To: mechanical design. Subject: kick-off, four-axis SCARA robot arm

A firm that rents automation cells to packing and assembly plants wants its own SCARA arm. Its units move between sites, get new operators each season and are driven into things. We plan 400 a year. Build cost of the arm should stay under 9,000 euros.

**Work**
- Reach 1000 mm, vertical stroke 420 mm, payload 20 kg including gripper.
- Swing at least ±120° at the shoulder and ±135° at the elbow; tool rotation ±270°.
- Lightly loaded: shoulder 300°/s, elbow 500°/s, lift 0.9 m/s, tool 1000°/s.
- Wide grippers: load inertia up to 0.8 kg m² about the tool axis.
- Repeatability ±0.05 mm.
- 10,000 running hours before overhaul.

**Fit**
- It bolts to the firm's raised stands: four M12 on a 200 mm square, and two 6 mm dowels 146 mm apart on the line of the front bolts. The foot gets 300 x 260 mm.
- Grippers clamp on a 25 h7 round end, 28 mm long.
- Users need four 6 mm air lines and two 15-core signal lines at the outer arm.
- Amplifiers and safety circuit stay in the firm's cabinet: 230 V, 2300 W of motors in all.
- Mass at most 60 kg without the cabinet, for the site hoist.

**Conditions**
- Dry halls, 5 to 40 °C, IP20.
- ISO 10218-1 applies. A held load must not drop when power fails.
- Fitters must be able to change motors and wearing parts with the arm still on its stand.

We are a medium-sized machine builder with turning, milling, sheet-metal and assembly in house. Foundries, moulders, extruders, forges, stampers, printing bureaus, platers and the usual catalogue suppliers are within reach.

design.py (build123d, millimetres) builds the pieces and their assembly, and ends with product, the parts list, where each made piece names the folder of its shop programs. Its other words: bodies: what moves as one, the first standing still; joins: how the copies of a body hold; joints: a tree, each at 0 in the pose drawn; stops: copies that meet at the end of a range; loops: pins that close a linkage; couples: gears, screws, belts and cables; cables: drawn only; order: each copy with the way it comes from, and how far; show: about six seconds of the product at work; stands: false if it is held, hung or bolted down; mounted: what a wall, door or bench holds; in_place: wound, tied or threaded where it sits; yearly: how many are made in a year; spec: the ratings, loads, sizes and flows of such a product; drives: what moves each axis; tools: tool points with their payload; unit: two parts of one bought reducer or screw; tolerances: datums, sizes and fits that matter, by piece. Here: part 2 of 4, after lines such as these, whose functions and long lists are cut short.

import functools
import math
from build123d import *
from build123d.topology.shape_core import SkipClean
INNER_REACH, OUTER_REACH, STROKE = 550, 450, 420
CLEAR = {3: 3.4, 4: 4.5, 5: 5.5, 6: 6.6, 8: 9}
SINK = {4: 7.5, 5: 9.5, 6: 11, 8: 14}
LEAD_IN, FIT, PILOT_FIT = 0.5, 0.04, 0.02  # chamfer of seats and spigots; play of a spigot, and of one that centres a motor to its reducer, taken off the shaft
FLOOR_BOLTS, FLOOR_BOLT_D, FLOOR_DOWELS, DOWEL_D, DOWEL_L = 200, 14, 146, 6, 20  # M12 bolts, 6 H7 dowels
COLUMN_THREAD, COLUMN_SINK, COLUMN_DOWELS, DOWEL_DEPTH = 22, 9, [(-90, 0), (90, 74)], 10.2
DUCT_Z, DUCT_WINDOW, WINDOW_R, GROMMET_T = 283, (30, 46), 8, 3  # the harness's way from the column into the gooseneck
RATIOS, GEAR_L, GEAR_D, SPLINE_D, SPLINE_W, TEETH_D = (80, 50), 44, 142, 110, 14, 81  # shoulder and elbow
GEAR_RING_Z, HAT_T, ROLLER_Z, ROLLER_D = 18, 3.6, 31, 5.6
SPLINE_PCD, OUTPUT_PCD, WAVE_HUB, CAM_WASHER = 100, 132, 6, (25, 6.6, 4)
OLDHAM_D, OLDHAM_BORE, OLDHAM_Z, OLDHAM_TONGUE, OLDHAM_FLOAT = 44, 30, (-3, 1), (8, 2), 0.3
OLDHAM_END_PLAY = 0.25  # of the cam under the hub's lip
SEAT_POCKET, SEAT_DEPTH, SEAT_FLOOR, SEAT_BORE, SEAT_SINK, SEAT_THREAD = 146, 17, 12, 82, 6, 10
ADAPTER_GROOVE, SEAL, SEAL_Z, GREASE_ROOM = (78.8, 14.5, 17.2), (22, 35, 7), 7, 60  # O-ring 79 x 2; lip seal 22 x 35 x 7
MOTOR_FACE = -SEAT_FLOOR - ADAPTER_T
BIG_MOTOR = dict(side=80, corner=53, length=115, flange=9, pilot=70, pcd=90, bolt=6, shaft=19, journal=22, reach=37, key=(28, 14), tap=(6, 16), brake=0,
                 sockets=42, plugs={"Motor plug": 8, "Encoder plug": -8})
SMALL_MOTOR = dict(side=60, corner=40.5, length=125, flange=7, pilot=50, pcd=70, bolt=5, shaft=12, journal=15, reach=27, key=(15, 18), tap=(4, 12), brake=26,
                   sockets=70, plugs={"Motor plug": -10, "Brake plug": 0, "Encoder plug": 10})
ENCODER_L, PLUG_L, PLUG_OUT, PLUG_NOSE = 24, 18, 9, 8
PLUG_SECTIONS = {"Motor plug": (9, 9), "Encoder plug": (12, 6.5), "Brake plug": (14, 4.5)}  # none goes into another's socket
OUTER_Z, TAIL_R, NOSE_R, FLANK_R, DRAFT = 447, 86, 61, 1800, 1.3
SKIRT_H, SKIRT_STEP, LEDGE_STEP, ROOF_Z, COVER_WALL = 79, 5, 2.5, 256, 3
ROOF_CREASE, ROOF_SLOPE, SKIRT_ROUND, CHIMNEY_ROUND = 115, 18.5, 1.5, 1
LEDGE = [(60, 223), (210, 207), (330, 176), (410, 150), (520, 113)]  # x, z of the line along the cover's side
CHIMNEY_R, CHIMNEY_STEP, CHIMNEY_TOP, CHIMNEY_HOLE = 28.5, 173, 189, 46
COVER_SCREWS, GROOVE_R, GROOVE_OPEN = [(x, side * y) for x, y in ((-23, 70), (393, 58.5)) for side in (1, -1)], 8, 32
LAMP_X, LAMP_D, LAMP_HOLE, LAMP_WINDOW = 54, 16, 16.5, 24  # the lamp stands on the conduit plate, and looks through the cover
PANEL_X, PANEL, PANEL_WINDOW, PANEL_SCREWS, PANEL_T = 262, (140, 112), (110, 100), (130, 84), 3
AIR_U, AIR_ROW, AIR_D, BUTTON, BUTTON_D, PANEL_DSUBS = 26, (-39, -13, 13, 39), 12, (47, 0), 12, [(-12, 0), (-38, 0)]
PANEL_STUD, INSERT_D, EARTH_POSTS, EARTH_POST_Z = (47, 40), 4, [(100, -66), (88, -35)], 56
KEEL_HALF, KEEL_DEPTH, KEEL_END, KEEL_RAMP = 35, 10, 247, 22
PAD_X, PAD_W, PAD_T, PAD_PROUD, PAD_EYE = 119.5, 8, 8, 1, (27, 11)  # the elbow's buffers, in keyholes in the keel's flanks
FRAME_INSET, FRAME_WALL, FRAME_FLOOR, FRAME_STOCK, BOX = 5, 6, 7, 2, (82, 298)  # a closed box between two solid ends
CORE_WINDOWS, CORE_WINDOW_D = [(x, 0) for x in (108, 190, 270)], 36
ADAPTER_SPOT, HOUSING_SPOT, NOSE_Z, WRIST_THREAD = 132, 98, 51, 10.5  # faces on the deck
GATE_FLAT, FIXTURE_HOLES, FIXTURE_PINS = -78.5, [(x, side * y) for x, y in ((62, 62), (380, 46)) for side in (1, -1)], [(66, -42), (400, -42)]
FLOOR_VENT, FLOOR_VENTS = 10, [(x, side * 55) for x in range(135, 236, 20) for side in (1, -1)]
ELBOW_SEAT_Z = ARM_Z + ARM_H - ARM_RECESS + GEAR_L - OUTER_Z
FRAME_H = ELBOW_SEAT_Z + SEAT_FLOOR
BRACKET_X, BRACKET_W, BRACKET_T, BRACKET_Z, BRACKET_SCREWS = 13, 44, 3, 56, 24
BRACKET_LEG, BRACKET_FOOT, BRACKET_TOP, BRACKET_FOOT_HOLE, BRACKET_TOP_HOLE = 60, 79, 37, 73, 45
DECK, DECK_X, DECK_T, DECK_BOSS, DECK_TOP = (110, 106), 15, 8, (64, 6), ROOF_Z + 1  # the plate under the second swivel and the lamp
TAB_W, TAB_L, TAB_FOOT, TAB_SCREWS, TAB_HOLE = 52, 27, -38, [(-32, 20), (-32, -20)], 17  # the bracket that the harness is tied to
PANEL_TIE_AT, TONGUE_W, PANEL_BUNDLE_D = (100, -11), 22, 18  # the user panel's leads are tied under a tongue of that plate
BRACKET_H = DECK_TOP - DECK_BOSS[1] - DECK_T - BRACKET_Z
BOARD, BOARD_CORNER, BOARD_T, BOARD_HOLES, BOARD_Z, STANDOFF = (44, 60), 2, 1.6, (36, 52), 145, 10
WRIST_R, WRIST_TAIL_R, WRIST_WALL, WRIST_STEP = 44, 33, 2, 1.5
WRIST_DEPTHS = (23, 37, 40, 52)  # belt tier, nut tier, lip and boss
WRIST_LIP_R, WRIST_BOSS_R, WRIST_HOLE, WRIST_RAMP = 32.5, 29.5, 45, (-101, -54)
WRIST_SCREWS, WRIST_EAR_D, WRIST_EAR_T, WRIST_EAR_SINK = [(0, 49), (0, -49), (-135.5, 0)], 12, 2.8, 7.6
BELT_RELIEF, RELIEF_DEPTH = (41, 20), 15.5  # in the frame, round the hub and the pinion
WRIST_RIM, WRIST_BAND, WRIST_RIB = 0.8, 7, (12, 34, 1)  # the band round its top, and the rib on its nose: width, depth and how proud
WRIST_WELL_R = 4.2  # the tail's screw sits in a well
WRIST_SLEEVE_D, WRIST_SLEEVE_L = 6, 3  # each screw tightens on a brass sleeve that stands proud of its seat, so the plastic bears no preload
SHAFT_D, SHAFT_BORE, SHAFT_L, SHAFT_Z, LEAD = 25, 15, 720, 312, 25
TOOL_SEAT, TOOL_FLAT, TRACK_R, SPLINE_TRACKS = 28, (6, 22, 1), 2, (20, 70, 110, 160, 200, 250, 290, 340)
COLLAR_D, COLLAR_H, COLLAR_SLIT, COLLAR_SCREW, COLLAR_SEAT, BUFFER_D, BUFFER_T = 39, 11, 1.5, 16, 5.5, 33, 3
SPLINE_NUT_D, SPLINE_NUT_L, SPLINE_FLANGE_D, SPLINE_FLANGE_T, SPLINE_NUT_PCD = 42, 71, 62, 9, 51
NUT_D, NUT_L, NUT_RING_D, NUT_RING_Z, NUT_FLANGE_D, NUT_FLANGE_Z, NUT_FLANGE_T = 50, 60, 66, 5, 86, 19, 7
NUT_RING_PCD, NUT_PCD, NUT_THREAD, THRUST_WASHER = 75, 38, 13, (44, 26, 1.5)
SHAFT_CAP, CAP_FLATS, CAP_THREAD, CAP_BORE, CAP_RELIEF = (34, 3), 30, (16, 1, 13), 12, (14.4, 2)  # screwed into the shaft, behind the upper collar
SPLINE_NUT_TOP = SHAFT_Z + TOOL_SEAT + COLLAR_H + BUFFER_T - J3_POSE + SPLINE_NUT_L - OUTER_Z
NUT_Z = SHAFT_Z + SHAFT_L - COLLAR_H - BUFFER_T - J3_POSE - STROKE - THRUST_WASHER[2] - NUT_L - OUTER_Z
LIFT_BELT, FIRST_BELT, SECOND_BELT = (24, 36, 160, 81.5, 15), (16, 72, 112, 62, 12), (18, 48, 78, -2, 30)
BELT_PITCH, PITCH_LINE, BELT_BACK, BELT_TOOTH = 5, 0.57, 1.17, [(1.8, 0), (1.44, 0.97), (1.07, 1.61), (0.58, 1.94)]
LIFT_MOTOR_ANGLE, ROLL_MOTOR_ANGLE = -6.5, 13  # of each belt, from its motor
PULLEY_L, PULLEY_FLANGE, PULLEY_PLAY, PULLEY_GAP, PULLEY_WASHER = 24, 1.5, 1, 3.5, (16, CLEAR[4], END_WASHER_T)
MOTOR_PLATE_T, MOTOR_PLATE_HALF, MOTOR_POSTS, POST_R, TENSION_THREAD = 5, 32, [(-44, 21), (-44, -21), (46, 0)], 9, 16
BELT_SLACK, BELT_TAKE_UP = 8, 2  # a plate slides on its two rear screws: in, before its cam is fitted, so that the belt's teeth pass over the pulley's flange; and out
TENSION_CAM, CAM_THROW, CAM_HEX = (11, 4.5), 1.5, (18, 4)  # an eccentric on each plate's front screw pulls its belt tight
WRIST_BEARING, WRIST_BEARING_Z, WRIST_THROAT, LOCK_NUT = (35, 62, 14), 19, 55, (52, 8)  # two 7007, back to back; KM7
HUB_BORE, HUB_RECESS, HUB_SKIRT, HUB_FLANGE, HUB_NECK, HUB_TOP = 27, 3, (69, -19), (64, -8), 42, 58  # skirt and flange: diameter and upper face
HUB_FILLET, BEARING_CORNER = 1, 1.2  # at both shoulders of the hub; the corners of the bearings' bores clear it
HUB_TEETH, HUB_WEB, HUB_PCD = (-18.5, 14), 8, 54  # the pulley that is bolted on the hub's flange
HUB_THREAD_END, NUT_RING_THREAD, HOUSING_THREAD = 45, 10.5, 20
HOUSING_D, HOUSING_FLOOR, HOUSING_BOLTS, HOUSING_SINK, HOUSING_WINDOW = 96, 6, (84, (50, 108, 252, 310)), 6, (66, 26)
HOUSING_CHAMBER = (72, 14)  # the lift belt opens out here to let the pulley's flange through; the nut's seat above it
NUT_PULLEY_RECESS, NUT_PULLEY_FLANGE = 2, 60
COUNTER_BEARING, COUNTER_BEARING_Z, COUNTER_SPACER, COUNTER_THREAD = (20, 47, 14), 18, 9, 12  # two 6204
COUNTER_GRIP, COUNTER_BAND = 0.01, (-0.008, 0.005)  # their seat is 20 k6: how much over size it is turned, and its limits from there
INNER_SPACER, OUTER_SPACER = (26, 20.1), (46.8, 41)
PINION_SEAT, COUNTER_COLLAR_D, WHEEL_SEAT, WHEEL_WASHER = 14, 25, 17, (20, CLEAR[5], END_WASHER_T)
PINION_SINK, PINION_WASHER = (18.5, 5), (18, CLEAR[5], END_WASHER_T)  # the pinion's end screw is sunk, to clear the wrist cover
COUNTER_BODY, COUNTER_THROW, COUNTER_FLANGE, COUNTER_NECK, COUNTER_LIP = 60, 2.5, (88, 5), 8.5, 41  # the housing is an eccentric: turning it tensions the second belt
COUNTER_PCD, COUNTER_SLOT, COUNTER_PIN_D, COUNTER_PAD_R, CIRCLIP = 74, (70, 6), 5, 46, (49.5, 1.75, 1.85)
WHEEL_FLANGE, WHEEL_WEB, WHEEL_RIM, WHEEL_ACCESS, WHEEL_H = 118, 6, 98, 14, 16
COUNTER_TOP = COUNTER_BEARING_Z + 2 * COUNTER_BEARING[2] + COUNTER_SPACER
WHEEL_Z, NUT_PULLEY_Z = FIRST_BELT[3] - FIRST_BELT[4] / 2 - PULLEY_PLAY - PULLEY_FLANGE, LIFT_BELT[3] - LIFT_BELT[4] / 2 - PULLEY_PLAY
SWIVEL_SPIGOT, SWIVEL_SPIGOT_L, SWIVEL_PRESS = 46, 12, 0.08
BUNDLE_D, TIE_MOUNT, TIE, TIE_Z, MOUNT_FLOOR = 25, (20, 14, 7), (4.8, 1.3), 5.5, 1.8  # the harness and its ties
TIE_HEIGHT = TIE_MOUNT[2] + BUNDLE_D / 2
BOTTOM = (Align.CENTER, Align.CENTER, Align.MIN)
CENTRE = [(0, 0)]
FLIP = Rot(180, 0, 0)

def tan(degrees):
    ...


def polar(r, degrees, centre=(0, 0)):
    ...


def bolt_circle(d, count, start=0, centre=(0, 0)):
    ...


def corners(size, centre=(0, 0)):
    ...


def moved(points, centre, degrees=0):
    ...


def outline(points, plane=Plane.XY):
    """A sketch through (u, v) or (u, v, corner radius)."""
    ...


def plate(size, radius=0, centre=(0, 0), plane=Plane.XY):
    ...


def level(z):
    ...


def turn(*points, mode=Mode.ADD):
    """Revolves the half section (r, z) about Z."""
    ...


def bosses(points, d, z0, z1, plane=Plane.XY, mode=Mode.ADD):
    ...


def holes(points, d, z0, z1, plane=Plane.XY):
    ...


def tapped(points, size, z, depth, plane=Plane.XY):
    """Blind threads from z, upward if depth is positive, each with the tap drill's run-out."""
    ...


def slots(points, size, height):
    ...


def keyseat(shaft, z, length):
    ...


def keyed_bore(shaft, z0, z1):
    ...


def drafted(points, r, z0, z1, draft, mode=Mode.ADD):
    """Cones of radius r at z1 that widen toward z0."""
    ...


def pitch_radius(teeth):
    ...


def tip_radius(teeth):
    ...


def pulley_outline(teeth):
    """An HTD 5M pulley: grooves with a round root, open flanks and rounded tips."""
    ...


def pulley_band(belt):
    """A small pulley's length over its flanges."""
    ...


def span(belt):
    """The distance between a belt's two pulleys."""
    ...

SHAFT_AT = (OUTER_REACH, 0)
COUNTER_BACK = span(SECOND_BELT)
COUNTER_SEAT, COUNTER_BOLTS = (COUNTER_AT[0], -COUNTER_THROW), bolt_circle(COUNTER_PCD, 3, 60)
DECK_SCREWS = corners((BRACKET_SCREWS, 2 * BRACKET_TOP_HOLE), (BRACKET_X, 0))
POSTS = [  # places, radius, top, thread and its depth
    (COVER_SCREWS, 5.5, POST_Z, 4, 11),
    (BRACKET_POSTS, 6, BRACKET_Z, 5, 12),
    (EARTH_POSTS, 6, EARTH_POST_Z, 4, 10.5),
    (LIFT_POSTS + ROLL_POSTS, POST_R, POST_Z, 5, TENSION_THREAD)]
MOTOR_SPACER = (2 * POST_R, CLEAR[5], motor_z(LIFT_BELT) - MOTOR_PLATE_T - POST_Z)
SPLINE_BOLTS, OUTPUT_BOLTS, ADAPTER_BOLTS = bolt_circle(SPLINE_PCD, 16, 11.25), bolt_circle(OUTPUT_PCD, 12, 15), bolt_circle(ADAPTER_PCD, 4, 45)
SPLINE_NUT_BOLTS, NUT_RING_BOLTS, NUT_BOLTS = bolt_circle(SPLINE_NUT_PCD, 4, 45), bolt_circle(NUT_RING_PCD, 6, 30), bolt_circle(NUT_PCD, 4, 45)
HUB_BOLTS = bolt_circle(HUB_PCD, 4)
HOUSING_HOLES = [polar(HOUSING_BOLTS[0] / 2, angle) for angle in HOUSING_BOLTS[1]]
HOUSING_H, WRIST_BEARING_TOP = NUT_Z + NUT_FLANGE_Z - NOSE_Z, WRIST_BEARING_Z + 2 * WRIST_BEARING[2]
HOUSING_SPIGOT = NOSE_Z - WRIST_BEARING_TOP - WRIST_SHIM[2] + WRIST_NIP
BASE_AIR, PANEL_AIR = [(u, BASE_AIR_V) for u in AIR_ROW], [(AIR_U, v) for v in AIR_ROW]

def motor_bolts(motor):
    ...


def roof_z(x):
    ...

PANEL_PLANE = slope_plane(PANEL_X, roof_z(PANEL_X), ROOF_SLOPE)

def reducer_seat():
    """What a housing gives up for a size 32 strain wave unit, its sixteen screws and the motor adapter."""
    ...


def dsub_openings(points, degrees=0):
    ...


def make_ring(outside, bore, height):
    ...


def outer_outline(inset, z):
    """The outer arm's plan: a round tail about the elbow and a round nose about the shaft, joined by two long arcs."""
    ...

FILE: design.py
def outer_tier(inset, z0, z1, draft=DRAFT):
    """A drafted slice of the outer arm, set in from the foot of the skirt by inset."""
    with BuildPart() as tier:
        loft([outer_outline(inset + z * tan(draft), z) for z in (z0, z1)], ruled=True)
    return tier.part


def drafted_block(x0, x1, half, radius, z0, z1, draft=2, y=0):
    """A block of this plan at z0 that narrows toward z1."""
    grow = abs(z1 - z0) * tan(draft)
    with BuildPart() as block:
        loft([plate((x1 - x0 - 2 * less, 2 * (half - less)), radius - less, ((x0 + x1) / 2, y), level(z)) for z, less in ((z0, 0), (z1, grow))], ruled=True)
    return block.part


@functools.cache
def frame_blank():
    """The outside of the casting: a flat beam with a keel, two pads and its posts, with stock where it is faced."""
    top, pads = FRAME_H + FRAME_STOCK, NOSE_Z + FRAME_STOCK
    with BuildPart() as blank:
        add(outer_tier(FRAME_INSET, 0, top))
        loft([plate((end - 50, 2 * half), 5, ((end + 50) / 2, 0), level(z)) for z, end, half in ((0, KEEL_END, KEEL_HALF + 0.5), (-KEEL_DEPTH, KEEL_END - KEEL_RAMP, KEEL_HALF))], ruled=True)
        drafted([COUNTER_SEAT], COUNTER_PAD_R, FRAME_H, pads, 3)
        drafted([SHAFT_AT], HOUSING_SPOT / 2, FRAME_H, pads, 3)
        for points, radius, height, _, _ in POSTS:
            drafted(points, radius, 0.2, height + FRAME_STOCK, 1.2)
        loft([Pos(0, 0, z) * belt_relief(FRAME_STOCK + z * tan(2)) for z in (0, RELIEF_DEPTH - FRAME_STOCK)], ruled=True, mode=Mode.SUBTRACT)
    return blank.part


@functools.cache
def frame_room():
    """The cored inside of the box, with its windows in the deck."""
    top = FRAME_H + FRAME_STOCK
    with BuildPart() as room:
        add(outer_tier(FRAME_INSET + FRAME_WALL, FRAME_FLOOR, top - FRAME_WALL))
        add(drafted_block(*BOX, TAIL_R + 20, 10, 0, top), mode=Mode.INTERSECT)
        fillet(room.edges().filter_by(lambda e: e.bounding_box().size.Z > 10), 10)
        fillet(room.edges().filter_by(lambda e: e.bounding_box().size.Z < 0.1), 4)
        add(drafted_block(BOX[0] + 20, KEEL_END - KEEL_RAMP - 8, KEEL_HALF - 8, 12, FRAME_FLOOR + 1, 0.5, 30))
        bosses(CORE_WINDOWS, CORE_WINDOW_D, top - FRAME_WALL - 1, top)
    return room.part


def pad_outline(grow=0, out=PAD_PROUD):
    """A keyhole that opens in the keel's +y flank."""
    with BuildSketch() as keyhole:
        with Locations((0, PAD_EYE[0])):
            Circle(PAD_EYE[1] / 2 + grow)
            Rectangle(PAD_W + 2 * grow, KEEL_HALF + out - PAD_EYE[0], align=(Align.CENTER, Align.MIN))
    return keyhole.sketch


def pad_places():
    return [Location((PAD_X, 0, -KEEL_DEPTH), (0, 0, angle)) for angle in (0, 180)]


def make_elbow_buffer():
    """90 Shore A. A stop screw's head meets it at 150.2 degrees, and the keyhole's edges at 151.2, before the cover can reach the gooseneck."""
    with BuildPart() as pad:
        extrude(pad_outline(0.2), PAD_T)
    return pad.part


def elbow_seat():
    return Pos(0, 0, ELBOW_SEAT_Z) * FLIP


def belt_relief(inset=0):
    return Pos(*SHAFT_AT) * wrist_outline(inset, 0, *BELT_RELIEF)


def make_outer_arm_frame():
    seat, throat, barrel = WRIST_BEARING[1] / 2, WRIST_THROAT / 2, COUNTER_BODY / 2
    with BuildPart() as frame:
        add(frame_blank())
        add(frame_room(), mode=Mode.SUBTRACT)
        holes(CENTRE, ADAPTER_SPOT, FRAME_H, FRAME_H + FRAME_STOCK)
        holes(FIXTURE_HOLES, CLEAR[6], 0, FRAME_H + FRAME_STOCK)
        holes(FIXTURE_PINS, DOWEL_D, FRAME_H + FRAME_STOCK - DOWEL_DEPTH, FRAME_H + FRAME_STOCK)
        holes(FIXTURE_PINS, DOWEL_D - 0.2, FRAME_H + FRAME_STOCK - DOWEL_DEPTH - 1, FRAME_H)
        holes(FLOOR_VENTS, FLOOR_VENT, 0, FRAME_FLOOR)
        split(bisect_by=Plane.YZ.offset(GATE_FLAT))
        for at, d in ((SHAFT_AT, HOUSING_SPOT), (COUNTER_SEAT, 2 * COUNTER_PAD_R)):
            holes([at], d + 1, NOSE_Z, NOSE_Z + FRAME_STOCK)
        for points, radius, height, size, depth in POSTS:
            holes(points, 2 * radius + 1, height, height + FRAME_STOCK)
            tapped(points, size, height, -depth)
        add(elbow_seat() * reducer_seat(), mode=Mode.SUBTRACT)
        tapped(ADAPTER_BOLTS, 5, FRAME_H, -SEAT_THREAD)
        with BuildPart(mode=Mode.PRIVATE) as wrist:
            turn((0, 0), (throat, 0), (throat, WRIST_BEARING_Z), (seat, WRIST_BEARING_Z), (seat, NOSE_Z - LEAD_IN), (seat + LEAD_IN, NOSE_Z), (0, NOSE_Z))
        with BuildPart(mode=Mode.PRIVATE) as counter:
            turn((0, RELIEF_DEPTH - 0.5), (barrel, RELIEF_DEPTH - 0.5), (barrel, NOSE_Z - LEAD_IN), (barrel + LEAD_IN, NOSE_Z), (0, NOSE_Z))
        add([Pos(*SHAFT_AT) * wrist.part, Pos(*COUNTER_SEAT) * counter.part], mode=Mode.SUBTRACT)
        tapped(moved(HOUSING_HOLES, SHAFT_AT, LIFT_MOTOR_ANGLE), 5, NOSE_Z, -HOUSING_THREAD)
        tapped(moved(COUNTER_BOLTS, COUNTER_SEAT), 5, NOSE_Z, -TENSION_THREAD)
        extrude(belt_relief(), RELIEF_DEPTH, dir=(0, 0, 1), mode=Mode.SUBTRACT)
        tapped(moved(WRIST_SCREWS, SHAFT_AT), 4, 0, WRIST_THREAD)
        for place in pad_places():
            extrude(place * pad_outline(), PAD_T, mode=Mode.SUBTRACT)
    return frame.part


def groove_outline(r, z):
    with BuildSketch() as groove:
        with BuildLine():
            arc = CenterArc((0, 0), r, 90 + GROOVE_OPEN, 180 - 2 * GROOVE_OPEN)
            Polyline(arc @ 1, arc @ 1 + Vector(30, -30 * tan(GROOVE_OPEN)), arc @ 0 + Vector(30, 30 * tan(GROOVE_OPEN)), arc @ 0)
        make_face()
    return level(z) * groove.sketch


@functools.cache
def cover_body(wall):
    """The cover's outside, or with a wall its inside: skirt, side with a swept ledge, sloping roof, a chimney round the shaft and four screw grooves."""
    far, near, under = OUTER_REACH + 80, -100, wall / math.cos(math.radians(ROOF_SLOPE))
    crease = ROOF_CREASE - wall * tan(ROOF_SLOPE / 2)

    def rim(edge):
        across = edge.geom_type == GeomType.LINE and abs((edge % 0.5).Y) > 0.999
        return edge.bounding_box().min.Z > SKIRT_H and not across

    with BuildPart() as roof:
        add(outer_tier(SKIRT_STEP + LEDGE_STEP + wall, 10, ROOF_Z + 10))
        top = outline([(near, 0), (far, 0), (far, roof_z(far) - under), (crease, ROOF_Z - wall, 60 - wall), (near, ROOF_Z - wall)], Plane.XZ)
        extrude(top, TAIL_R + 20, both=True, mode=Mode.INTERSECT)
        fillet(roof.edges().filter_by(rim), 4.5 - wall)
    with BuildPart() as side:
        add(outer_tier(SKIRT_STEP + wall, 5, ROOF_Z))
        with BuildSketch(Plane.XZ):
            with BuildLine():
                ledge = Spline([(x, z - wall) for x, z in LEDGE], tangents=[(1, 0), (1, -tan(ROOF_SLOPE))])
                Polyline(ledge @ 1, (LEDGE[-1][0], 0), (near, 0), (near, LEDGE[0][1] - wall), ledge @ 0)
            make_face()
        extrude(amount=TAIL_R + 20, both=True, mode=Mode.INTERSECT)
        chamfer(side.edges().filter_by(rim), LEDGE_STEP - 0.5)
    with BuildPart() as body:
        add(outer_tier(wall, -bool(wall), SKIRT_H - wall))
        if not wall:
            fillet(body.edges().group_by(Axis.Z)[-1], SKIRT_ROUND)
        add([side.part, roof.part])
        drafted([SHAFT_AT], CHIMNEY_R - wall, SKIRT_H, CHIMNEY_STEP - wall, 1)
        with BuildPart():
            drafted([SHAFT_AT], CHIMNEY_R - 1.7 - wall, SKIRT_H, CHIMNEY_TOP - wall, 1)
            fillet(edges().sort_by(Axis.Z)[-1], CHIMNEY_ROUND)
        for x, y in COVER_SCREWS:
            outward = Location((x, y, 0), (0, 0, math.degrees(math.atan2(y, x if x < 0 else 9))))
            loft([outward * groove_outline(GROOVE_R + wall + (z - SKIRT_H) * tan(DRAFT), z) for z in (SKIRT_H - wall, ROOF_Z + 1)], ruled=True, mode=Mode.SUBTRACT)
    return body.part

def cover_openings():
    """The moulded holes of the cover: panel, shaft, swivel and screws."""
    with BuildPart() as openings:
        add(drafted_block(PANEL_X - PANEL_WINDOW[0] / 2 - 1, PANEL_X + PANEL_WINDOW[0] / 2 + 1, PANEL_WINDOW[1] / 2 + 1, 5, ROOF_Z, ROOF_Z - 80, 1))
        drafted([SHAFT_AT], CHIMNEY_HOLE / 2, CHIMNEY_TOP + 1, CHIMNEY_TOP - COVER_WALL - 0.5, 1)
        drafted(CENTRE, DECK_BOSS[0] / 2 + 1, ROOF_Z + 1, ROOF_Z - COVER_WALL - 1, 1)
        drafted(COVER_SCREWS, CLEAR[4] / 2 + 0.2, SKIRT_H + 1, SKIRT_H - COVER_WALL - 1, 1)
    return openings.part


def make_arm_cover():
    with BuildPart() as cover:
        add(cover_body(0))
        add(cover_body(COVER_WALL), mode=Mode.SUBTRACT)
        add(cover_openings(), mode=Mode.SUBTRACT)
        holes(corners(PANEL_SCREWS), INSERT_D, -COVER_WALL - 1, 1, PANEL_PLANE)
        holes([(LAMP_X, 0)], LAMP_WINDOW, ROOF_Z - COVER_WALL, ROOF_Z)
    return cover.part


def make_user_panel():
    with BuildPart() as panel:
        extrude(plate(PANEL, 6), PANEL_T)
        holes(corners(PANEL_SCREWS), CLEAR[3], 0, PANEL_T)
        holes(PANEL_AIR, AIR_D + 0.4, 0, PANEL_T)
        holes([BUTTON], BUTTON_D + 0.4, 0, PANEL_T)
        extrude(dsub_openings(PANEL_DSUBS, 90), PANEL_T, mode=Mode.SUBTRACT)
        holes([PANEL_STUD], CLEAR[4], 0, PANEL_T)
    return panel.part


def bracket_leg_plane():
    """The inner face of the harness bracket's leg, at the board's middle."""
    return Plane((0, BRACKET_LEG - BRACKET_T, BOARD_Z), (1, 0, 0), (0, -1, 0))


def make_harness_bracket():
    t, leg, top = BRACKET_T, BRACKET_LEG, BRACKET_H
    section = [(BRACKET_FOOT, 0), (BRACKET_FOOT, t), (leg, t, t), (leg, top, 2 * t), (BRACKET_TOP, top), (BRACKET_TOP, top - t), (leg - t, top - t, t), (leg - t, 0, 2 * t)]
    with BuildPart() as bracket:
        extrude(outline(section, Plane.YZ), BRACKET_W / 2, both=True)
        for y, z in ((BRACKET_FOOT_HOLE, 0), (BRACKET_TOP_HOLE, top - t)):
            holes([(side * BRACKET_SCREWS / 2, y) for side in (1, -1)], CLEAR[5], z, z + t)
        holes(corners(BOARD_HOLES), CLEAR[3], -t, 0, bracket_leg_plane())
    return bracket.part


def deck_outline():
    """The conduit plate, with its tongue toward the user panel."""
    back, front, half, end = DECK_X - DECK[0] / 2, DECK_X + DECK[0] / 2, DECK[1] / 2, PANEL_TIE_AT[0] + TIE_MOUNT[0] / 2
    right, left = (PANEL_TIE_AT[1] + side * TONGUE_W / 2 for side in (-1, 1))
    return outline([(back, -half, 6), (front, -half, 6), (front, right, 10), (end, right, 4), (end, left, 4), (front, left, 10), (front, half, 6), (back, half, 6)])


def make_conduit_plate():
    with BuildPart() as deck:
        extrude(deck_outline(), DECK_T)
        bosses(CENTRE, DECK_BOSS[0], 0, DECK_T + DECK_BOSS[1])
        holes(CENTRE, SWIVEL_SPIGOT, 0, DECK_T + DECK_BOSS[1])
        holes(DECK_SCREWS, 5, 0, DECK_T)
        holes(TAB_SCREWS + [PANEL_TIE_AT], 4, 0, DECK_T)
        holes([(LAMP_X, 0)], LAMP_HOLE, 0, DECK_T)
    return deck.part


def tab_plane():
    """The face of the tie bracket that looks at the harness, with x along the harness."""
    return Plane((-TIE_HEIGHT, 0, -TAB_HOLE), (0, 0, -1), (1, 0, 0))


def make_tie_bracket():
    """z = 0 on the conduit plate's underside."""
    t, face = BRACKET_T, -TIE_HEIGHT
    with BuildPart() as bracket:
        extrude(outline([(TAB_FOOT, 0), (face, 0, 2 * t), (face, -TAB_L), (face - t, -TAB_L), (face - t, -t, t), (TAB_FOOT, -t)], Plane.XZ), TAB_W / 2, both=True)
        holes(TAB_SCREWS, CLEAR[4], -t, 0)
        holes(CENTRE, 4, -t, 0, tab_plane())
    return bracket.part


def make_brake_board():
    with BuildPart() as board:
        extrude(plate(BOARD, BOARD_CORNER), BOARD_T)
        holes(corners(BOARD_HOLES), 3.2, 0, BOARD_T)
    return board.part


# ---------------------------------------------------------------- wrist

def wrist_outline(inset, z, nose_r=WRIST_R, tail_r=WRIST_TAIL_R):
    """The wrist cover's plan, round the spline hub and the countershaft's pulley."""
    lean = math.degrees(math.asin((nose_r - tail_r) / COUNTER_BACK))
    nose, tail = polar(nose_r - inset, -90 - lean), polar(tail_r - inset, -90 - lean, (-COUNTER_BACK, 0))
    with BuildSketch() as plan:
        with BuildLine():
            Line(tail, nose)
            ThreePointArc(nose, (nose_r - inset, 0), (nose[0], -nose[1]))
            Line((nose[0], -nose[1]), (tail[0], -tail[1]))
            ThreePointArc((tail[0], -tail[1]), (inset - COUNTER_BACK - tail_r, 0), tail)
        make_face()
    return level(z) * plan.sketch


def wrist_body(wall):
    """The wrist cover's outside with its band, ears and rib, or with a wall its inside."""
    belt, nut, lip, boss = (wall - depth for depth in WRIST_DEPTHS)
    ramp = [(WRIST_RAMP[0], belt + 0.1), (WRIST_RAMP[1], nut, 30), (WRIST_R + 5, nut), (WRIST_R + 5, 0), (WRIST_RAMP[0], 0)]
    with BuildPart() as body:
        loft([wrist_outline(wall + WRIST_STEP - z * tan(2), z) for z in (-5, nut - 1)], ruled=True)
        extrude(outline(ramp, Plane.XZ), WRIST_R + 5, both=True, mode=Mode.INTERSECT)
        loft([wrist_outline(wall - z * tan(2), z) for z in (bool(wall), belt)], ruled=True)
        drafted(CENTRE, WRIST_LIP_R - wall, belt, lip, 2)
        drafted(CENTRE, WRIST_BOSS_R - wall, belt, boss, 2)
        if not wall:
            loft([wrist_outline(-WRIST_RIM - z * tan(2), z) for z in (0, 0.5 - WRIST_BAND)], ruled=True)
            for x, y in WRIST_SCREWS[:2]:
                ear = Location((x, y, 0), (0, 0, math.copysign(90, y)))
                add(ear * drafted_block(-WRIST_EAR_D, WRIST_EAR_D / 2, WRIST_EAR_D / 2, 5, 0, -WRIST_BAND))
            nose = WRIST_R - WRIST_STEP + WRIST_RIB[2] + belt * tan(2)
            add(drafted_block(nose - 5, nose, WRIST_RIB[0] / 2, 1, belt, -WRIST_RIB[1]))
        drafted(WRIST_SCREWS[2:], WRIST_WELL_R + 1.25 * wall, belt - 1, 1 if wall else -WRIST_EAR_T, 1.5, Mode.SUBTRACT)
    return body.part


def wrist_openings():
    with BuildPart() as openings:
        drafted(CENTRE, WRIST_HOLE / 2, -WRIST_DEPTHS[3] - 1, WRIST_WALL + 1 - WRIST_DEPTHS[3], 1)
        bosses(WRIST_SCREWS, WRIST_SLEEVE_D, -WRIST_EAR_T - 1, 0)
        drafted(WRIST_SCREWS[:2], WRIST_EAR_SINK / 2, -WRIST_BAND - 1, -WRIST_EAR_T, 1)
    return openings.part


def make_wrist_cover():
    with BuildPart() as cover:
        add(wrist_body(0))
        add(wrist_body(WRIST_WALL), mode=Mode.SUBTRACT)
        add(wrist_openings(), mode=Mode.SUBTRACT)
    return cover.part


def hub_section():
    """Outside and inside of the spline hub as (r, z, corner radius), upward; z = 0 at the frame's underside."""
    foot, seat, bore, recess = SPLINE_NUT_TOP - HUB_RECESS, WRIST_BEARING[0] / 2, HUB_BORE / 2, SPLINE_FLANGE_D / 2
    skirt, pilot, face, neck = HUB_SKIRT[0] / 2, (HUB_FLANGE[0] - FIT) / 2, HUB_FLANGE[1], HUB_NECK / 2
    outside = [(skirt - LEAD_IN, foot), (skirt, foot + LEAD_IN), (skirt, HUB_SKIRT[1]), (pilot, HUB_SKIRT[1]), (pilot, face - LEAD_IN), (pilot - LEAD_IN, face),
               (neck, face, HUB_FILLET), (neck, WRIST_BEARING_Z), (seat, WRIST_BEARING_Z, HUB_FILLET), (seat, HUB_TOP - 1), (seat - 1, HUB_TOP)]
    inside = [(recess + LEAD_IN, foot), (recess, foot + LEAD_IN), (recess, SPLINE_NUT_TOP), (bore, SPLINE_NUT_TOP), (bore, HUB_TOP)]
    return outside, inside


def make_spline_hub():
    """Of heat-treated steel: the quill's side load bends its neck with up to 400 N m, which is 150 MPa, and 345 in the fillet under the bearings."""
    outside, inside = hub_section()
    with BuildPart() as hub:
        turn(*outside, *inside[::-1])
        holes(SPLINE_NUT_BOLTS + HUB_BOLTS, 5, SPLINE_NUT_TOP, HUB_FLANGE[1])
    return hub.part


def hub_pulley_bore():
    """The inside of the hub's pulley as (r, z), upward; z = 0 at the frame's underside."""
    (low, high), seat, face, bore = HUB_TEETH, HUB_FLANGE[0] / 2, HUB_FLANGE[1], HUB_NECK / 2 + HUB_FILLET
    return [(seat + LEAD_IN, low), (seat, low + LEAD_IN), (seat, face), (bore, face), (bore, face + HUB_WEB), (seat, face + HUB_WEB), (seat, high)]


def make_hub_pulley():
    low, high = HUB_TEETH
    with BuildPart() as pulley:
        extrude(level(low) * pulley_outline(SECOND_BELT[1]), high - low)
        turn((0, low), *hub_pulley_bore(), (0, high), mode=Mode.SUBTRACT)
        holes(HUB_BOLTS, CLEAR[5], low, high)
    return pulley.part


def housing_section():
    """Outside and inside of the nut housing as (r, z), upward; z = 0 on the frame's pad. Its spigot clamps the wrist bearings through the shim."""
    rim, spigot, bore, throat = HOUSING_D / 2, (WRIST_BEARING[1] - FIT) / 2, NUT_RING_D / 2, WRIST_THROAT / 2
    outside = [(spigot - LEAD_IN, -HOUSING_SPIGOT), (spigot, LEAD_IN - HOUSING_SPIGOT), (spigot, 0), (rim - LEAD_IN, 0), (rim, LEAD_IN), (rim, HOUSING_H - LEAD_IN), (rim - LEAD_IN, HOUSING_H)]
    inside = [(throat, -HOUSING_SPIGOT), (throat, HOUSING_FLOOR), (bore, HOUSING_FLOOR), (bore, HOUSING_H - LEAD_IN), (bore + LEAD_IN, HOUSING_H)]
    return outside, inside


def make_nut_housing():
    """Its window looks along the lift belt."""
    outside, inside = housing_section()
    with BuildPart() as housing:
        turn(*outside, *inside[::-1])
        holes(CENTRE, HOUSING_CHAMBER[0], HOUSING_FLOOR, HOUSING_H - HOUSING_CHAMBER[1])
        extrude(plate(HOUSING_WINDOW, WINDOW_R, (0, LIFT_BELT[3] - NOSE_Z), Plane.YZ), -HOUSING_D, mode=Mode.SUBTRACT)
        holes(HOUSING_HOLES, CLEAR[5], 0, HOUSING_H)
        holes(HOUSING_HOLES, SINK[5], HOUSING_H - HOUSING_SINK, HOUSING_H)
        tapped(NUT_RING_BOLTS, 5, HOUSING_H, -NUT_RING_THREAD)
    return housing.part


def nut_pulley_bore():
    """The inside of the screw nut's pulley as (r, z), upward."""
    face, nut = NUT_Z - NUT_PULLEY_Z, NUT_D / 2
    return [(HUB_BORE / 2, 0), (HUB_BORE / 2, face), (nut, face), (nut, face + NUT_PULLEY_RECESS)]


def make_nut_pulley():
    bore = nut_pulley_bore()
    top = bore[-1][1]
    with BuildPart() as pulley:
        extrude(pulley_outline(LIFT_BELT[1]), top)
        turn((0, 0), *bore, (0, top), mode=Mode.SUBTRACT)
        holes(NUT_BOLTS, CLEAR[6], 0, top)
    return pulley.part


def make_pulley_flange():
    """Under the nut pulley: the lift belt runs on upright shafts."""
    with BuildPart() as flange:
        bosses(CENTRE, NUT_PULLEY_FLANGE, 0, PULLEY_FLANGE)
        holes(CENTRE, HUB_BORE, 0, PULLEY_FLANGE)
        holes(NUT_BOLTS, CLEAR[6], 0, PULLEY_FLANGE)
    return flange.part


PINION_Z, PINION_TOP, WHEEL_TOP = SECOND_BELT[3] - pulley_band(SECOND_BELT) / 2, SECOND_BELT[3] + pulley_band(SECOND_BELT) / 2, WHEEL_Z + WHEEL_H
PINION_FACE = PINION_Z + PINION_SINK[1]
COUNTER_KEYS = [(PINION_SEAT, (PINION_FACE + PINION_TOP) / 2, 22), (WHEEL_SEAT, (COUNTER_TOP + WHEEL_TOP - LEAD_IN) / 2, 12)]  # seat, middle and length


def countershaft_section():
    """The countershaft as (r, z), upward; z = 0 at the frame's underside. Its ends stand back, so that the end washers clamp both pulleys."""
    low, high, collar, seat = (PINION_SEAT - FIT / 2) / 2, (WHEEL_SEAT - FIT / 2) / 2, COUNTER_COLLAR_D / 2, (COUNTER_BEARING[0] + COUNTER_GRIP) / 2
    foot, top = PINION_FACE + LEAD_IN, WHEEL_TOP - LEAD_IN
    return [(low - LEAD_IN, foot), (low, foot + LEAD_IN), (low, PINION_TOP), (collar, PINION_TOP), (collar, COUNTER_BEARING_Z),
            (seat, COUNTER_BEARING_Z), (seat, COUNTER_TOP - 2 * LEAD_IN), (seat - LEAD_IN, COUNTER_TOP - LEAD_IN), (high, COUNTER_TOP - LEAD_IN), (high, top - LEAD_IN), (high - LEAD_IN, top)]


def make_countershaft():
    section = countershaft_section()
    with BuildPart() as shaft:
        turn((0, section[0][1]), *section, (0, section[-1][1]))
        for key in COUNTER_KEYS:
            keyseat(*key)
        tapped(CENTRE, 5, section[0][1], COUNTER_THREAD)
        tapped(CENTRE, 5, section[-1][1], -COUNTER_THREAD)
    return shaft.part


def make_pulley_washer():
    return make_ring(*PULLEY_WASHER)


def make_pinion_washer():
    return make_ring(*PINION_WASHER)


def make_wheel_washer():
    return make_ring(*WHEEL_WASHER)


def make_inner_spacer():
    return make_ring(*INNER_SPACER, COUNTER_SPACER)


def make_outer_spacer():
    return make_ring(*OUTER_SPACER, COUNTER_SPACER)


def counter_housing_section():
    """The outside of the countershaft's housing as (r, z), upward; z = 0 at the frame's underside."""
    flange, body, face, top = COUNTER_FLANGE[0] / 2, (COUNTER_BODY - FIT) / 2, NOSE_Z + COUNTER_FLANGE[1], NOSE_Z + COUNTER_NECK
    return [(body - LEAD_IN, RELIEF_DEPTH), (body, RELIEF_DEPTH + LEAD_IN), (body, NOSE_Z), (flange, NOSE_Z), (flange, face), (body, face), (body, top)]


def counter_slots():
    """The middle lines of the three slots in the housing's flange."""
    return [CenterArc((0, 0), COUNTER_PCD / 2, math.degrees(math.atan2(y, x)) - COUNTER_SLOT[0] / 2, COUNTER_SLOT[0]) for x, y in COUNTER_BOLTS]


def make_counter_housing():
    outside, axis, arcs = counter_housing_section(), [(0, COUNTER_THROW)], counter_slots()
    top = outside[-1][1]
    with BuildPart() as housing:
        turn((0, RELIEF_DEPTH), *outside, (0, top))
        holes(axis, COUNTER_LIP, RELIEF_DEPTH, top)
        holes(axis, COUNTER_BEARING[1], COUNTER_BEARING_Z, top)
        drafted(axis, COUNTER_BEARING[1] / 2, top, top - LEAD_IN, 45, Mode.SUBTRACT)
        holes(axis, CIRCLIP[0], COUNTER_TOP, COUNTER_TOP + CIRCLIP[2])  # DIN 472 groove
        with BuildSketch(level(NOSE_Z)):
            for arc in arcs:
                SlotArc(arc, COUNTER_SLOT[1])
        extrude(amount=COUNTER_FLANGE[1], dir=(0, 0, 1), mode=Mode.SUBTRACT)
        holes(bolt_circle(COUNTER_PCD, 3), COUNTER_PIN_D, NOSE_Z, top)  # for the pin spanner that turns it
    return housing.part


def make_counter_pulley():
    hub, web = COUNTER_COLLAR_D / 2, WHEEL_H - WHEEL_WEB
    with BuildPart() as pulley:
        extrude(pulley_outline(FIRST_BELT[1]), WHEEL_H)
        bosses(CENTRE, WHEEL_FLANGE, 0, PULLEY_FLANGE)
        turn((0, 0), (WHEEL_RIM / 2, 0), (WHEEL_RIM / 2, web), (hub, web), (hub, COUNTER_TOP - WHEEL_Z), (0, COUNTER_TOP - WHEEL_Z), mode=Mode.SUBTRACT)
        holes(COUNTER_BOLTS, WHEEL_ACCESS, 0, WHEEL_H)  # the key and the pin spanner reach the housing through them
        keyed_bore(WHEEL_SEAT, 0, WHEEL_H)
    return pulley.part


def motor_plate_outline():
    half, back, front = MOTOR_PLATE_HALF, MOTOR_POSTS[0][0] - BELT_SLACK - 8, MOTOR_POSTS[2][0] + 12
    return outline([(back, -half + 2, 6), (-half, -half), (half, -half, 6), (front, -10, 5), (front, 10, 5), (half, half, 6), (-half, half), (back, half - 2, 6)])


def make_motor_plate():
    """x points at the large pulley."""
    track, slot = TENSION_CAM[0] + 0.3, (BELT_SLACK + BELT_TAKE_UP + CLEAR[5], CLEAR[5])
    with BuildPart() as mount:
        extrude(motor_plate_outline(), MOTOR_PLATE_T)
        holes(CENTRE, SMALL_MOTOR["pilot"] + 0.4, 0, MOTOR_PLATE_T)
        holes(motor_bolts(SMALL_MOTOR), SMALL_MOTOR["bolt"], 0, MOTOR_PLATE_T)
        slots(moved(MOTOR_POSTS[:2], ((BELT_TAKE_UP - BELT_SLACK) / 2, 0)), slot, MOTOR_PLATE_T)
        slots([Location(MOTOR_POSTS[2], 90)], (track + 2 * CAM_THROW, track), MOTOR_PLATE_T)  # the tension cam's track
    return mount.part


def make_tension_cam():
    with BuildPart() as cam:
        extrude(hexagon(CAM_HEX[0]), CAM_HEX[1])
        bosses(CENTRE, TENSION_CAM[0], -TENSION_CAM[1], 0)
        holes([(0, -CAM_THROW)], CLEAR[5], -TENSION_CAM[1], CAM_HEX[1])
    return cam.part


def make_motor_spacer():
    return make_ring(*MOTOR_SPACER)


def collar_screw_plane():
    return Plane((COLLAR_SCREW, 0, COLLAR_H / 2), (1, 0, 0), (0, 1, 0))


def make_stop_collar():
    rim, bore, h = COLLAR_D / 2, SHAFT_D / 2, COLLAR_H
    with BuildPart() as collar:
        turn((bore + LEAD_IN, 0), (rim - LEAD_IN, 0), (rim, LEAD_IN), (rim, h - LEAD_IN), (rim - LEAD_IN, h), (bore + LEAD_IN, h), (bore, h - LEAD_IN), (bore, LEAD_IN))
        extrude(plate((rim, COLLAR_SLIT), 0, (rim, 0)), h, mode=Mode.SUBTRACT)
        holes(CENTRE, 4, -rim, 0, collar_screw_plane())
        holes(CENTRE, CLEAR[4], 0, rim, collar_screw_plane())
        holes(CENTRE, SINK[4], COLLAR_SEAT, rim, collar_screw_plane())
    return collar.part


def make_shaft_cap():
    """z = 0 on the shaft's end. It is hollow, for the user's tubes."""
    size, _, length = CAP_THREAD
    with BuildPart() as cap:
        turn((0, -length), (size / 2 - LEAD_IN, -length), (size / 2, LEAD_IN - length), (size / 2, -CAP_RELIEF[1]), (CAP_RELIEF[0] / 2, -CAP_RELIEF[1]), (CAP_RELIEF[0] / 2, 0),
             (SHAFT_CAP[0] / 2, 0), (SHAFT_CAP[0] / 2, SHAFT_CAP[1] - LEAD_IN), (SHAFT_CAP[0] / 2 - LEAD_IN, SHAFT_CAP[1]), (0, SHAFT_CAP[1]))
        extrude(plate((2 * SHAFT_CAP[0], CAP_FLATS)), length, both=True, mode=Mode.INTERSECT)
        holes(CENTRE, CAP_BORE, -length, SHAFT_CAP[1])
    return cap.part


def make_stop_buffer():
    return make_ring(BUFFER_D, SHAFT_D - 0.4, BUFFER_T)


# ---------------------------------------------------------------- bought: strain wave unit

def raceway(play):
    half = ROLLER_D / math.sqrt(2) + play
    r = SPLINE_D / 2 + 0.5
    return [(r - half, ROLLER_Z), (r, ROLLER_Z - half), (r + half, ROLLER_Z), (r, ROLLER_Z + half)]


def make_circular_spline():
    r = (SPLINE_D - PILOT_FIT) / 2
    with BuildPart() as ring:
        turn((TEETH_D / 2, 0), (r - LEAD_IN, 0), (r, LEAD_IN), (r, SPLINE_W), (TEETH_D / 2, SPLINE_W))  # its fine teeth are drawn smooth
        turn(*corners((2.1, 2.3), (43.75, 0)), mode=Mode.SUBTRACT)  # O-ring 86 x 1.5
        holes(SPLINE_BOLTS, CLEAR[5], 0, SPLINE_W)
    return ring.part


def make_bearing_inner_ring():
    """The inner ring of the crossed roller bearing, with its rollers."""
    r = SPLINE_D / 2
    with BuildPart() as ring:
        turn((44, SPLINE_W), (r - 0.5, SPLINE_W), (r - 0.5, GEAR_RING_Z), (r + 0.45, GEAR_RING_Z), (r + 0.45, 39), (44, 39))
        turn(*raceway(-0.3), mode=Mode.SUBTRACT)
        with Locations([Rot(0, 0, 7.5 * k) * Location((r + 0.5, 0, ROLLER_Z), (0, 45 if k % 2 else -45, 0)) for k in range(48)]):
            Cylinder(ROLLER_D / 2, ROLLER_D - 0.6)
        holes(SPLINE_BOLTS, 5, SPLINE_W, SPLINE_W + 12)
    return ring.part


def make_bearing_outer_ring():
    r, top = (GEAR_D - FIT) / 2, GEAR_L - HAT_T
    with BuildPart() as ring:
        turn((SPLINE_D / 2 + 0.5, GEAR_RING_Z), (r - 1, GEAR_RING_Z), (r, GEAR_RING_Z + 1), (r, top), (SPLINE_D / 2 + 0.5, top))
        turn(*raceway(0.04), mode=Mode.SUBTRACT)
        holes(OUTPUT_BOLTS, 5, top - 15, top)
    return ring.part


def make_flexspline():
    r, brim, cup = (GEAR_D - FIT) / 2, GEAR_L - HAT_T, TEETH_D / 2 - 0.05
    with BuildPart() as hat:
        turn((cup - 1.2, 0.5), (cup, 0.5), (cup, SPLINE_W), (cup - 0.4, SPLINE_W + 2), (cup - 0.4, brim + 0.8, 2), (56, brim + 0.8), (56, brim), (r, brim),
             (r, GEAR_L - LEAD_IN), (r - LEAD_IN, GEAR_L), (56, GEAR_L), (56, brim + 1.6), (cup - 1.2, brim + 1.6, 2.8))
        turn(*corners((2.7, 3.1), (60, GEAR_L)), mode=Mode.SUBTRACT)  # O-ring 118 x 2
        holes(OUTPUT_BOLTS, CLEAR[5], brim, GEAR_L)
    return hat.part


def oldham_tongues(z, degrees, play):
    """Two tongues of the Oldham disc, or with play their slots, about the face at z."""
    (width, height), inner, outer = OLDHAM_TONGUE, OLDHAM_BORE / 2 + 2 * OLDHAM_FLOAT, OLDHAM_D / 2 - 1
    with BuildPart() as tongues:
        with Locations((0, 0, z)), PolarLocations((inner + outer) / 2, 2, degrees):
            Box(outer - inner + 2 * OLDHAM_FLOAT * bool(play), width + play, 2 * height + play)
    return tongues.part


def make_wave_generator():
    """The cam with its thin ball bearing. It floats on the Oldham coupling, and centres itself in the flexspline."""
    r, track, bore, low, high = TEETH_D / 2 - 1.3, 33, OLDHAM_BORE / 2 + OLDHAM_FLOAT, OLDHAM_Z[1], SPLINE_W - 1  # the few tenths of its ellipse are not drawn
    with BuildPart() as cam:
        turn((bore, low), (r - 1, low), (r, low + 1), (r, high - 1), (r - 1, high), (bore, high))
        turn(*corners((5, SPLINE_W), (track, SPLINE_W)), mode=Mode.SUBTRACT)
        with Locations([(x, y, SPLINE_W / 2 + 1) for x, y in bolt_circle(2 * track, 23)]):
            Sphere(3.2)
        add(oldham_tongues(low, 0, 0.02), mode=Mode.SUBTRACT)
    return cam.part


def make_oldham_disc():
    with BuildPart() as disc:
        bosses(CENTRE, OLDHAM_D, *OLDHAM_Z)
        holes(CENTRE, OLDHAM_BORE + 2 * OLDHAM_FLOAT, *OLDHAM_Z)
        add([oldham_tongues(OLDHAM_Z[0], 90, 0), oldham_tongues(OLDHAM_Z[1], 0, 0)])
    return disc.part


def make_oldham_hub():
    with BuildPart() as hub:
        bosses(CENTRE, OLDHAM_BORE, -WAVE_HUB, SPLINE_W)
        bosses(CENTRE, OLDHAM_D, -WAVE_HUB, OLDHAM_Z[0])
        bosses(CENTRE, OLDHAM_BORE + 4, SPLINE_W - 1 + OLDHAM_END_PLAY, SPLINE_W)
        add(oldham_tongues(OLDHAM_Z[0], 90, 0.02), mode=Mode.SUBTRACT)
        keyed_bore(BIG_MOTOR["shaft"], -WAVE_HUB, SPLINE_W)
    return hub.part


# ---------------------------------------------------------------- bought: servo motors

def motor_bays(motor):
    """Where the stator's bay begins and ends, and where the case ends."""
    back = ENCODER_L - motor["length"]
    return -motor["flange"] - 5, back + motor["brake"] + 9, back


def plug_place(motor, name):
    return Location((motor["side"] / 2 + PLUG_OUT, motor["plugs"][name], motor["sockets"] - motor["length"]), (180, 0, 0))

def make_motor_case(motor):
    side, (front, rear, back), pilot = motor["side"], motor_bays(motor), (motor["pilot"] - PILOT_FIT) / 2
    socket_z = motor["sockets"] - motor["length"]
    with BuildPart() as case:
        with BuildSketch():
            Rectangle(side, side)
            Circle(motor["corner"], mode=Mode.INTERSECT)
        extrude(amount=back)
        turn((0, 0), (pilot, 0), (pilot, 3 - LEAD_IN), (pilot - LEAD_IN, 3), (0, 3))
        holes(motor_bolts(motor), CLEAR[motor["bolt"]], back, 0)
        for x, y in motor_bolts(motor):  # flutes for the key
            extrude(plate((30, 30), 5, (x + math.copysign(9.2, x), y + math.copysign(9.2, y)), level(back)), -back - motor["flange"], mode=Mode.SUBTRACT)
        holes(CENTRE, 0.85 * side, rear, front)
        if motor["brake"]:
            holes(CENTRE, 0.85 * side, back + 4, back + motor["brake"] + 2)
        holes(CENTRE, motor["journal"] + 0.06, back, 3)
        extrude(plate((2 * PLUG_OUT + 1, 2 * max(motor["plugs"].values()) + 11), 0, (side / 2 + PLUG_OUT - 0.5, 0), level(socket_z)), 14)
        for name, y in motor["plugs"].items():
            extrude(plug_section(name, (side / 2 + PLUG_OUT, y), socket_z), PLUG_NOSE, mode=Mode.SUBTRACT)
    return case.part


def make_motor_stator(motor):
    side, (front, rear, _) = motor["side"], motor_bays(motor)
    core, gap = 0.425 * side, 0.25 * side + 0.5
    with BuildPart() as stator:
        turn((gap, rear + 9), (gap + 2, rear + 9), (gap + 2, rear + 1, 2), (core - 3, rear + 1, 2), (core - 3, rear + 9), (core, rear + 9),
             (core, front - 9), (core - 3, front - 9), (core - 3, front - 1, 2), (gap + 2, front - 1, 2), (gap + 2, front - 9), (gap, front - 9))
    return stator.part


def make_motor_rotor(motor):
    side, (front, rear, back) = motor["side"], motor_bays(motor)
    end, reach = (motor["shaft"] - PILOT_FIT / 2) / 2, motor["reach"]
    step = PULLEY_GAP if motor["brake"] else -MOTOR_FACE - WAVE_HUB
    with BuildPart() as rotor:
        turn((0, back - 6), (motor["journal"] / 2, back - 6), (motor["journal"] / 2, step), (end, step), (end, reach - LEAD_IN), (end - LEAD_IN, reach), (0, reach))
        bosses(CENTRE, motor["journal"] + 4, rear + 0.05, front - 0.05)
        bosses(CENTRE, side / 2, rear + 9, front - 9)  # magnets
        bosses(CENTRE, side / 2, back - 8, back - 6)  # code disc
        if motor["brake"]:
            bosses(CENTRE, 0.7 * side, back + motor["brake"] - 3, back + motor["brake"])  # brake disc
        holes(CENTRE, motor["tap"][0], reach - motor["tap"][1], reach)
        keyseat(motor["shaft"], *motor["key"])
    return rotor.part


def make_motor_brake(motor):
    back = motor_bays(motor)[2]
    with BuildPart() as brake:
        bosses(CENTRE, 0.85 * motor["side"], back + 4, back + motor["brake"] - 3.1)
        holes(CENTRE, motor["journal"] + 4, back, back + motor["brake"])
    return brake.part


def make_motor_encoder(motor):
    r, back = 0.42 * motor["side"], motor_bays(motor)[2]
    with BuildPart() as encoder:
        turn((0, back - ENCODER_L), (r, back - ENCODER_L, 4), (r, back), (r - 2, back), (r - 2, back - 10), (r - 6, back - 10), (r - 6, back - 11.6), (0, back - 11.6))
    return encoder.part


def plug_section(name, at, z, grow=0):
    """A keyed plug: two corners are cut."""
    x, y = (size / 2 + grow for size in PLUG_SECTIONS[name])
    return outline(moved([(-x, -y), (x - y / 2, -y), (x, -y / 2), (x, y / 2), (x - y / 2, y), (-x, y)], at), level(z))


@functools.cache
def make_plug(name):
    with BuildPart() as plug:
        extrude(plug_section(name, (0, 0), -PLUG_NOSE, 0.02), PLUG_NOSE)
        extrude(plate([size + 2 for size in PLUG_SECTIONS[name]], 2), PLUG_L)
    return plug.part


# ---------------------------------------------------------------- bought: ball screw spline

@functools.cache
def shaft_turn():
    """One lead of the shaft, with two ball tracks of the screw and the straight tracks of the spline."""
    r = SHAFT_D / 2
    helix = Helix(LEAD, 2 * LEAD, r + 0.9, center=(0, 0, -LEAD / 2))
    track = Solid.sweep(Face(Wire.make_circle(TRACK_R, Plane(helix @ 0, z_dir=helix % 0))), Wire([helix]), is_frenet=True)
    with BuildPart() as length:
        bosses(CENTRE, SHAFT_D, 0, LEAD)
        add([Rot(0, 0, start) * track for start in (45, 225)], mode=Mode.SUBTRACT)
        holes([polar(r + 0.7, angle) for angle in SPLINE_TRACKS], 3, 0, LEAD)
        holes(CENTRE, SHAFT_BORE, 0, LEAD)
    return length.part


def make_shaft():
    turns, r = (SHAFT_L - TOOL_SEAT - COLLAR_H) // LEAD, SHAFT_D / 2
    plain = SHAFT_L - turns * LEAD
    with BuildPart() as tool_end:
        turn((SHAFT_BORE / 2, 0), (r - 1, 0), (r, 1), (r, plain), (SHAFT_BORE / 2, plain))  # 25 h7 tool seat
        extrude(plate((2 * TOOL_FLAT[2], SHAFT_D), 0, (r, 0), level(TOOL_FLAT[0])), TOOL_FLAT[1] - TOOL_FLAT[0], mode=Mode.SUBTRACT)
        holes([polar(r + 0.7, angle) for angle in SPLINE_TRACKS], 3, TOOL_SEAT + COLLAR_H, plain)
    with BuildPart() as top_end:
        add(shaft_turn())
        holes(CENTRE, CAP_THREAD[0], LEAD - CAP_THREAD[2] - 2, LEAD)  # tapped for the cap
    with SkipClean():
        return tool_end.part.fuse(*[Pos(0, 0, plain + k * LEAD) * length for k, length in enumerate([shaft_turn()] * (turns - 1) + [top_end.part])], glue=True)


def make_spline_nut():
    """z = 0 on its flange's upper face."""
    body, flange = SPLINE_NUT_D / 2, (SPLINE_FLANGE_D - FIT) / 2
    with BuildPart() as nut:
        turn((0, -SPLINE_NUT_L), (body - LEAD_IN, -SPLINE_NUT_L), (body, LEAD_IN - SPLINE_NUT_L), (body, -SPLINE_FLANGE_T), (flange, -SPLINE_FLANGE_T), (flange, -LEAD_IN), (flange - LEAD_IN, 0), (0, 0))
        holes(CENTRE, SHAFT_D + 0.06, -SPLINE_NUT_L, 0)
        bosses([polar(SHAFT_D / 2 + 0.7, angle) for angle in SPLINE_TRACKS], 2.94, 10 - SPLINE_NUT_L, -10)  # rows of balls
        holes(SPLINE_NUT_BOLTS, CLEAR[5], -SPLINE_FLANGE_T, 0)
    return nut.part


def nut_balls(play):
    """The two rows of balls that carry the screw nut."""
    return [outline([(*p, 2 + play) for p in corners((4.2 + 2 * play,) * 2, (NUT_D / 2 + 1, NUT_RING_Z + z))], Plane.XZ) for z in (5, 16)]


def make_screw_nut():
    """z = 0 on its pulley face."""
    r, tail = (NUT_D - FIT) / 2, NUT_FLANGE_Z + NUT_FLANGE_T
    with BuildPart() as nut:
        turn((0, 0), (r - LEAD_IN, 0), (r, LEAD_IN), (r, tail), (r - 2, tail), (r - 2, NUT_L - 1), (r - 3, NUT_L), (0, NUT_L))
        for row in nut_balls(0):
            revolve(row, Axis.Z)
        holes(CENTRE, SHAFT_D + 0.06, 0, NUT_L)
        holes(NUT_BOLTS, 6, 0, NUT_THREAD)
    return nut.part


def make_screw_nut_ring():
    r, top = (NUT_RING_D - FIT) / 2, NUT_FLANGE_Z + NUT_FLANGE_T
    with BuildPart() as ring:
        turn((NUT_D / 2 + 0.02, NUT_RING_Z), (r - LEAD_IN, NUT_RING_Z), (r, NUT_RING_Z + LEAD_IN), (r, NUT_FLANGE_Z), (NUT_FLANGE_D / 2, NUT_FLANGE_Z), (NUT_FLANGE_D / 2, top), (NUT_D / 2 + 0.02, top))
        for row in nut_balls(0.04):
            revolve(row, Axis.Z, mode=Mode.SUBTRACT)
        holes(NUT_RING_BOLTS, CLEAR[5], NUT_FLANGE_Z, top)
    return ring.part


# ---------------------------------------------------------------- bought: belts, pulleys, bearings, seals

def make_belt(belt, phase=0):
    """The small pulley at the origin, the large one on x with a groove at phase."""
    small, large, distance = pitch_radius(belt[0]), pitch_radius(belt[1]), span(belt)
    wrap = math.pi / 2 + math.asin((large - small) / distance)
    run, length = distance * math.sin(wrap), belt[2] * BELT_PITCH

    def point(s, out):
        s = (s + length / 2) % length - length / 2
        side, s = math.copysign(1, s), abs(s)
        straight = min(max(s - large * wrap, 0), run)
        angle = min(s / large, wrap) + max(s - large * wrap - run, 0) / small
        x, r = (0, small) if straight == run else (distance, large)
        straight %= run
        return x + (r + out) * math.cos(angle) - straight * math.sin(wrap), side * ((r + out) * math.sin(angle) + straight * math.cos(wrap))

    tooth = [(-u, depth) for u, depth in BELT_TOOTH] + BELT_TOOTH[::-1]
    inside = [point(large * math.radians(phase) + k * BELT_PITCH + u, -PITCH_LINE - depth) for k in range(belt[2]) for u, depth in tooth]
    a, b, c, d = (point(s, BELT_BACK) for s in (large * wrap, large * wrap + run, -large * wrap - run, -large * wrap))
    with BuildPart() as loop:
        with BuildLine() as back:
            Line(a, b)
            ThreePointArc(b, (-small - BELT_BACK, 0), c)
            Line(c, d)
            ThreePointArc(d, (distance + large + BELT_BACK, 0), a)
        extrude(Face(back.wire(), [Wire.make_polygon(inside)]), belt[4], dir=(0, 0, 1))
    return loop.part


def make_small_pulley(belt, bore, length):
    """A flanged pulley, with its hub's end on z = 0."""
    hub = length - pulley_band(belt)
    with BuildPart() as pulley:
        extrude(level(hub) * pulley_outline(belt[0]), length - hub)
        bosses(CENTRE, bore + 8, 0, length)
        for z in (hub, length - PULLEY_FLANGE):
            bosses(CENTRE, 2 * tip_radius(belt[0]) + 5, z, z + PULLEY_FLANGE)
        keyed_bore(bore, 0, length)
    return pulley.part


def make_pinion():
    length = pulley_band(SECOND_BELT)
    with BuildPart() as pinion:
        add(make_small_pulley(SECOND_BELT, PINION_SEAT, length))
        holes(CENTRE, PINION_SINK[0], length - PINION_SINK[1], length)
    return pinion.part


def make_bearing_ring(size, inner):
    """One ring of a ball bearing; the outer one carries the seals."""
    bore, outside, width = size
    split = (bore + 0.32 * (outside - bore)) / 2
    low, high = (bore / 2, split - 0.03) if inner else (split, outside / 2)
    with BuildPart() as ring:
        if inner:
            turn((low, 0, BEARING_CORNER), (high, 0), (high, width), (low, width, BEARING_CORNER))
        else:
            land = high - 0.16 * (outside - bore)
            turn((low, 0.3), (land, 0.3), (land, 0), (high, 0), (high, width), (land, width), (land, width - 0.3), (low, width - 0.3))
    return ring.part


def make_lock_nut():
    r, h = LOCK_NUT[0] / 2, LOCK_NUT[1]
    with BuildPart() as nut:
        turn((WRIST_BEARING[0] / 2, 0), (r - 4, 0), (r, 2), (r, h), (WRIST_BEARING[0] / 2, h))
        with PolarLocations(r, 4):
            Box(4, 5, h, align=BOTTOM, mode=Mode.SUBTRACT)
    return nut.part


def make_circlip():
    r = CIRCLIP[0] / 2
    with BuildPart() as ring:
        with BuildSketch():
            Circle(r)
            with Locations((0, -1)):
                Circle(r - 3.4, mode=Mode.SUBTRACT)
            with Locations([(side * 8, 5.5 - r) for side in (1, -1)]):
                Circle(2.8)
                Circle(1.25, mode=Mode.SUBTRACT)
            Rectangle(9, 2 * r, align=(Align.CENTER, Align.MAX), mode=Mode.SUBTRACT)
        extrude(amount=CIRCLIP[1])
    return ring.part


def make_lip_seal():
    shaft, bore, width = SEAL[0] / 2, SEAL[1] / 2 + 0.1, SEAL[2]
    with BuildPart() as seal:
        turn((shaft + 1.5, 0), (bore - 0.4, 0), (bore, 0.7), (bore, width), (bore - 1.8, width), (bore - 1.8, 2), (shaft + 2.3, 2), (shaft + 2.7, 6.5), (shaft + 1.6, 6.5), (shaft, 5), (shaft + 1.4, 2))
    return seal.part


def make_o_ring(bore, cord):
    with BuildPart() as ring:
        Torus((bore + cord) / 2, cord / 2)
    return ring.part
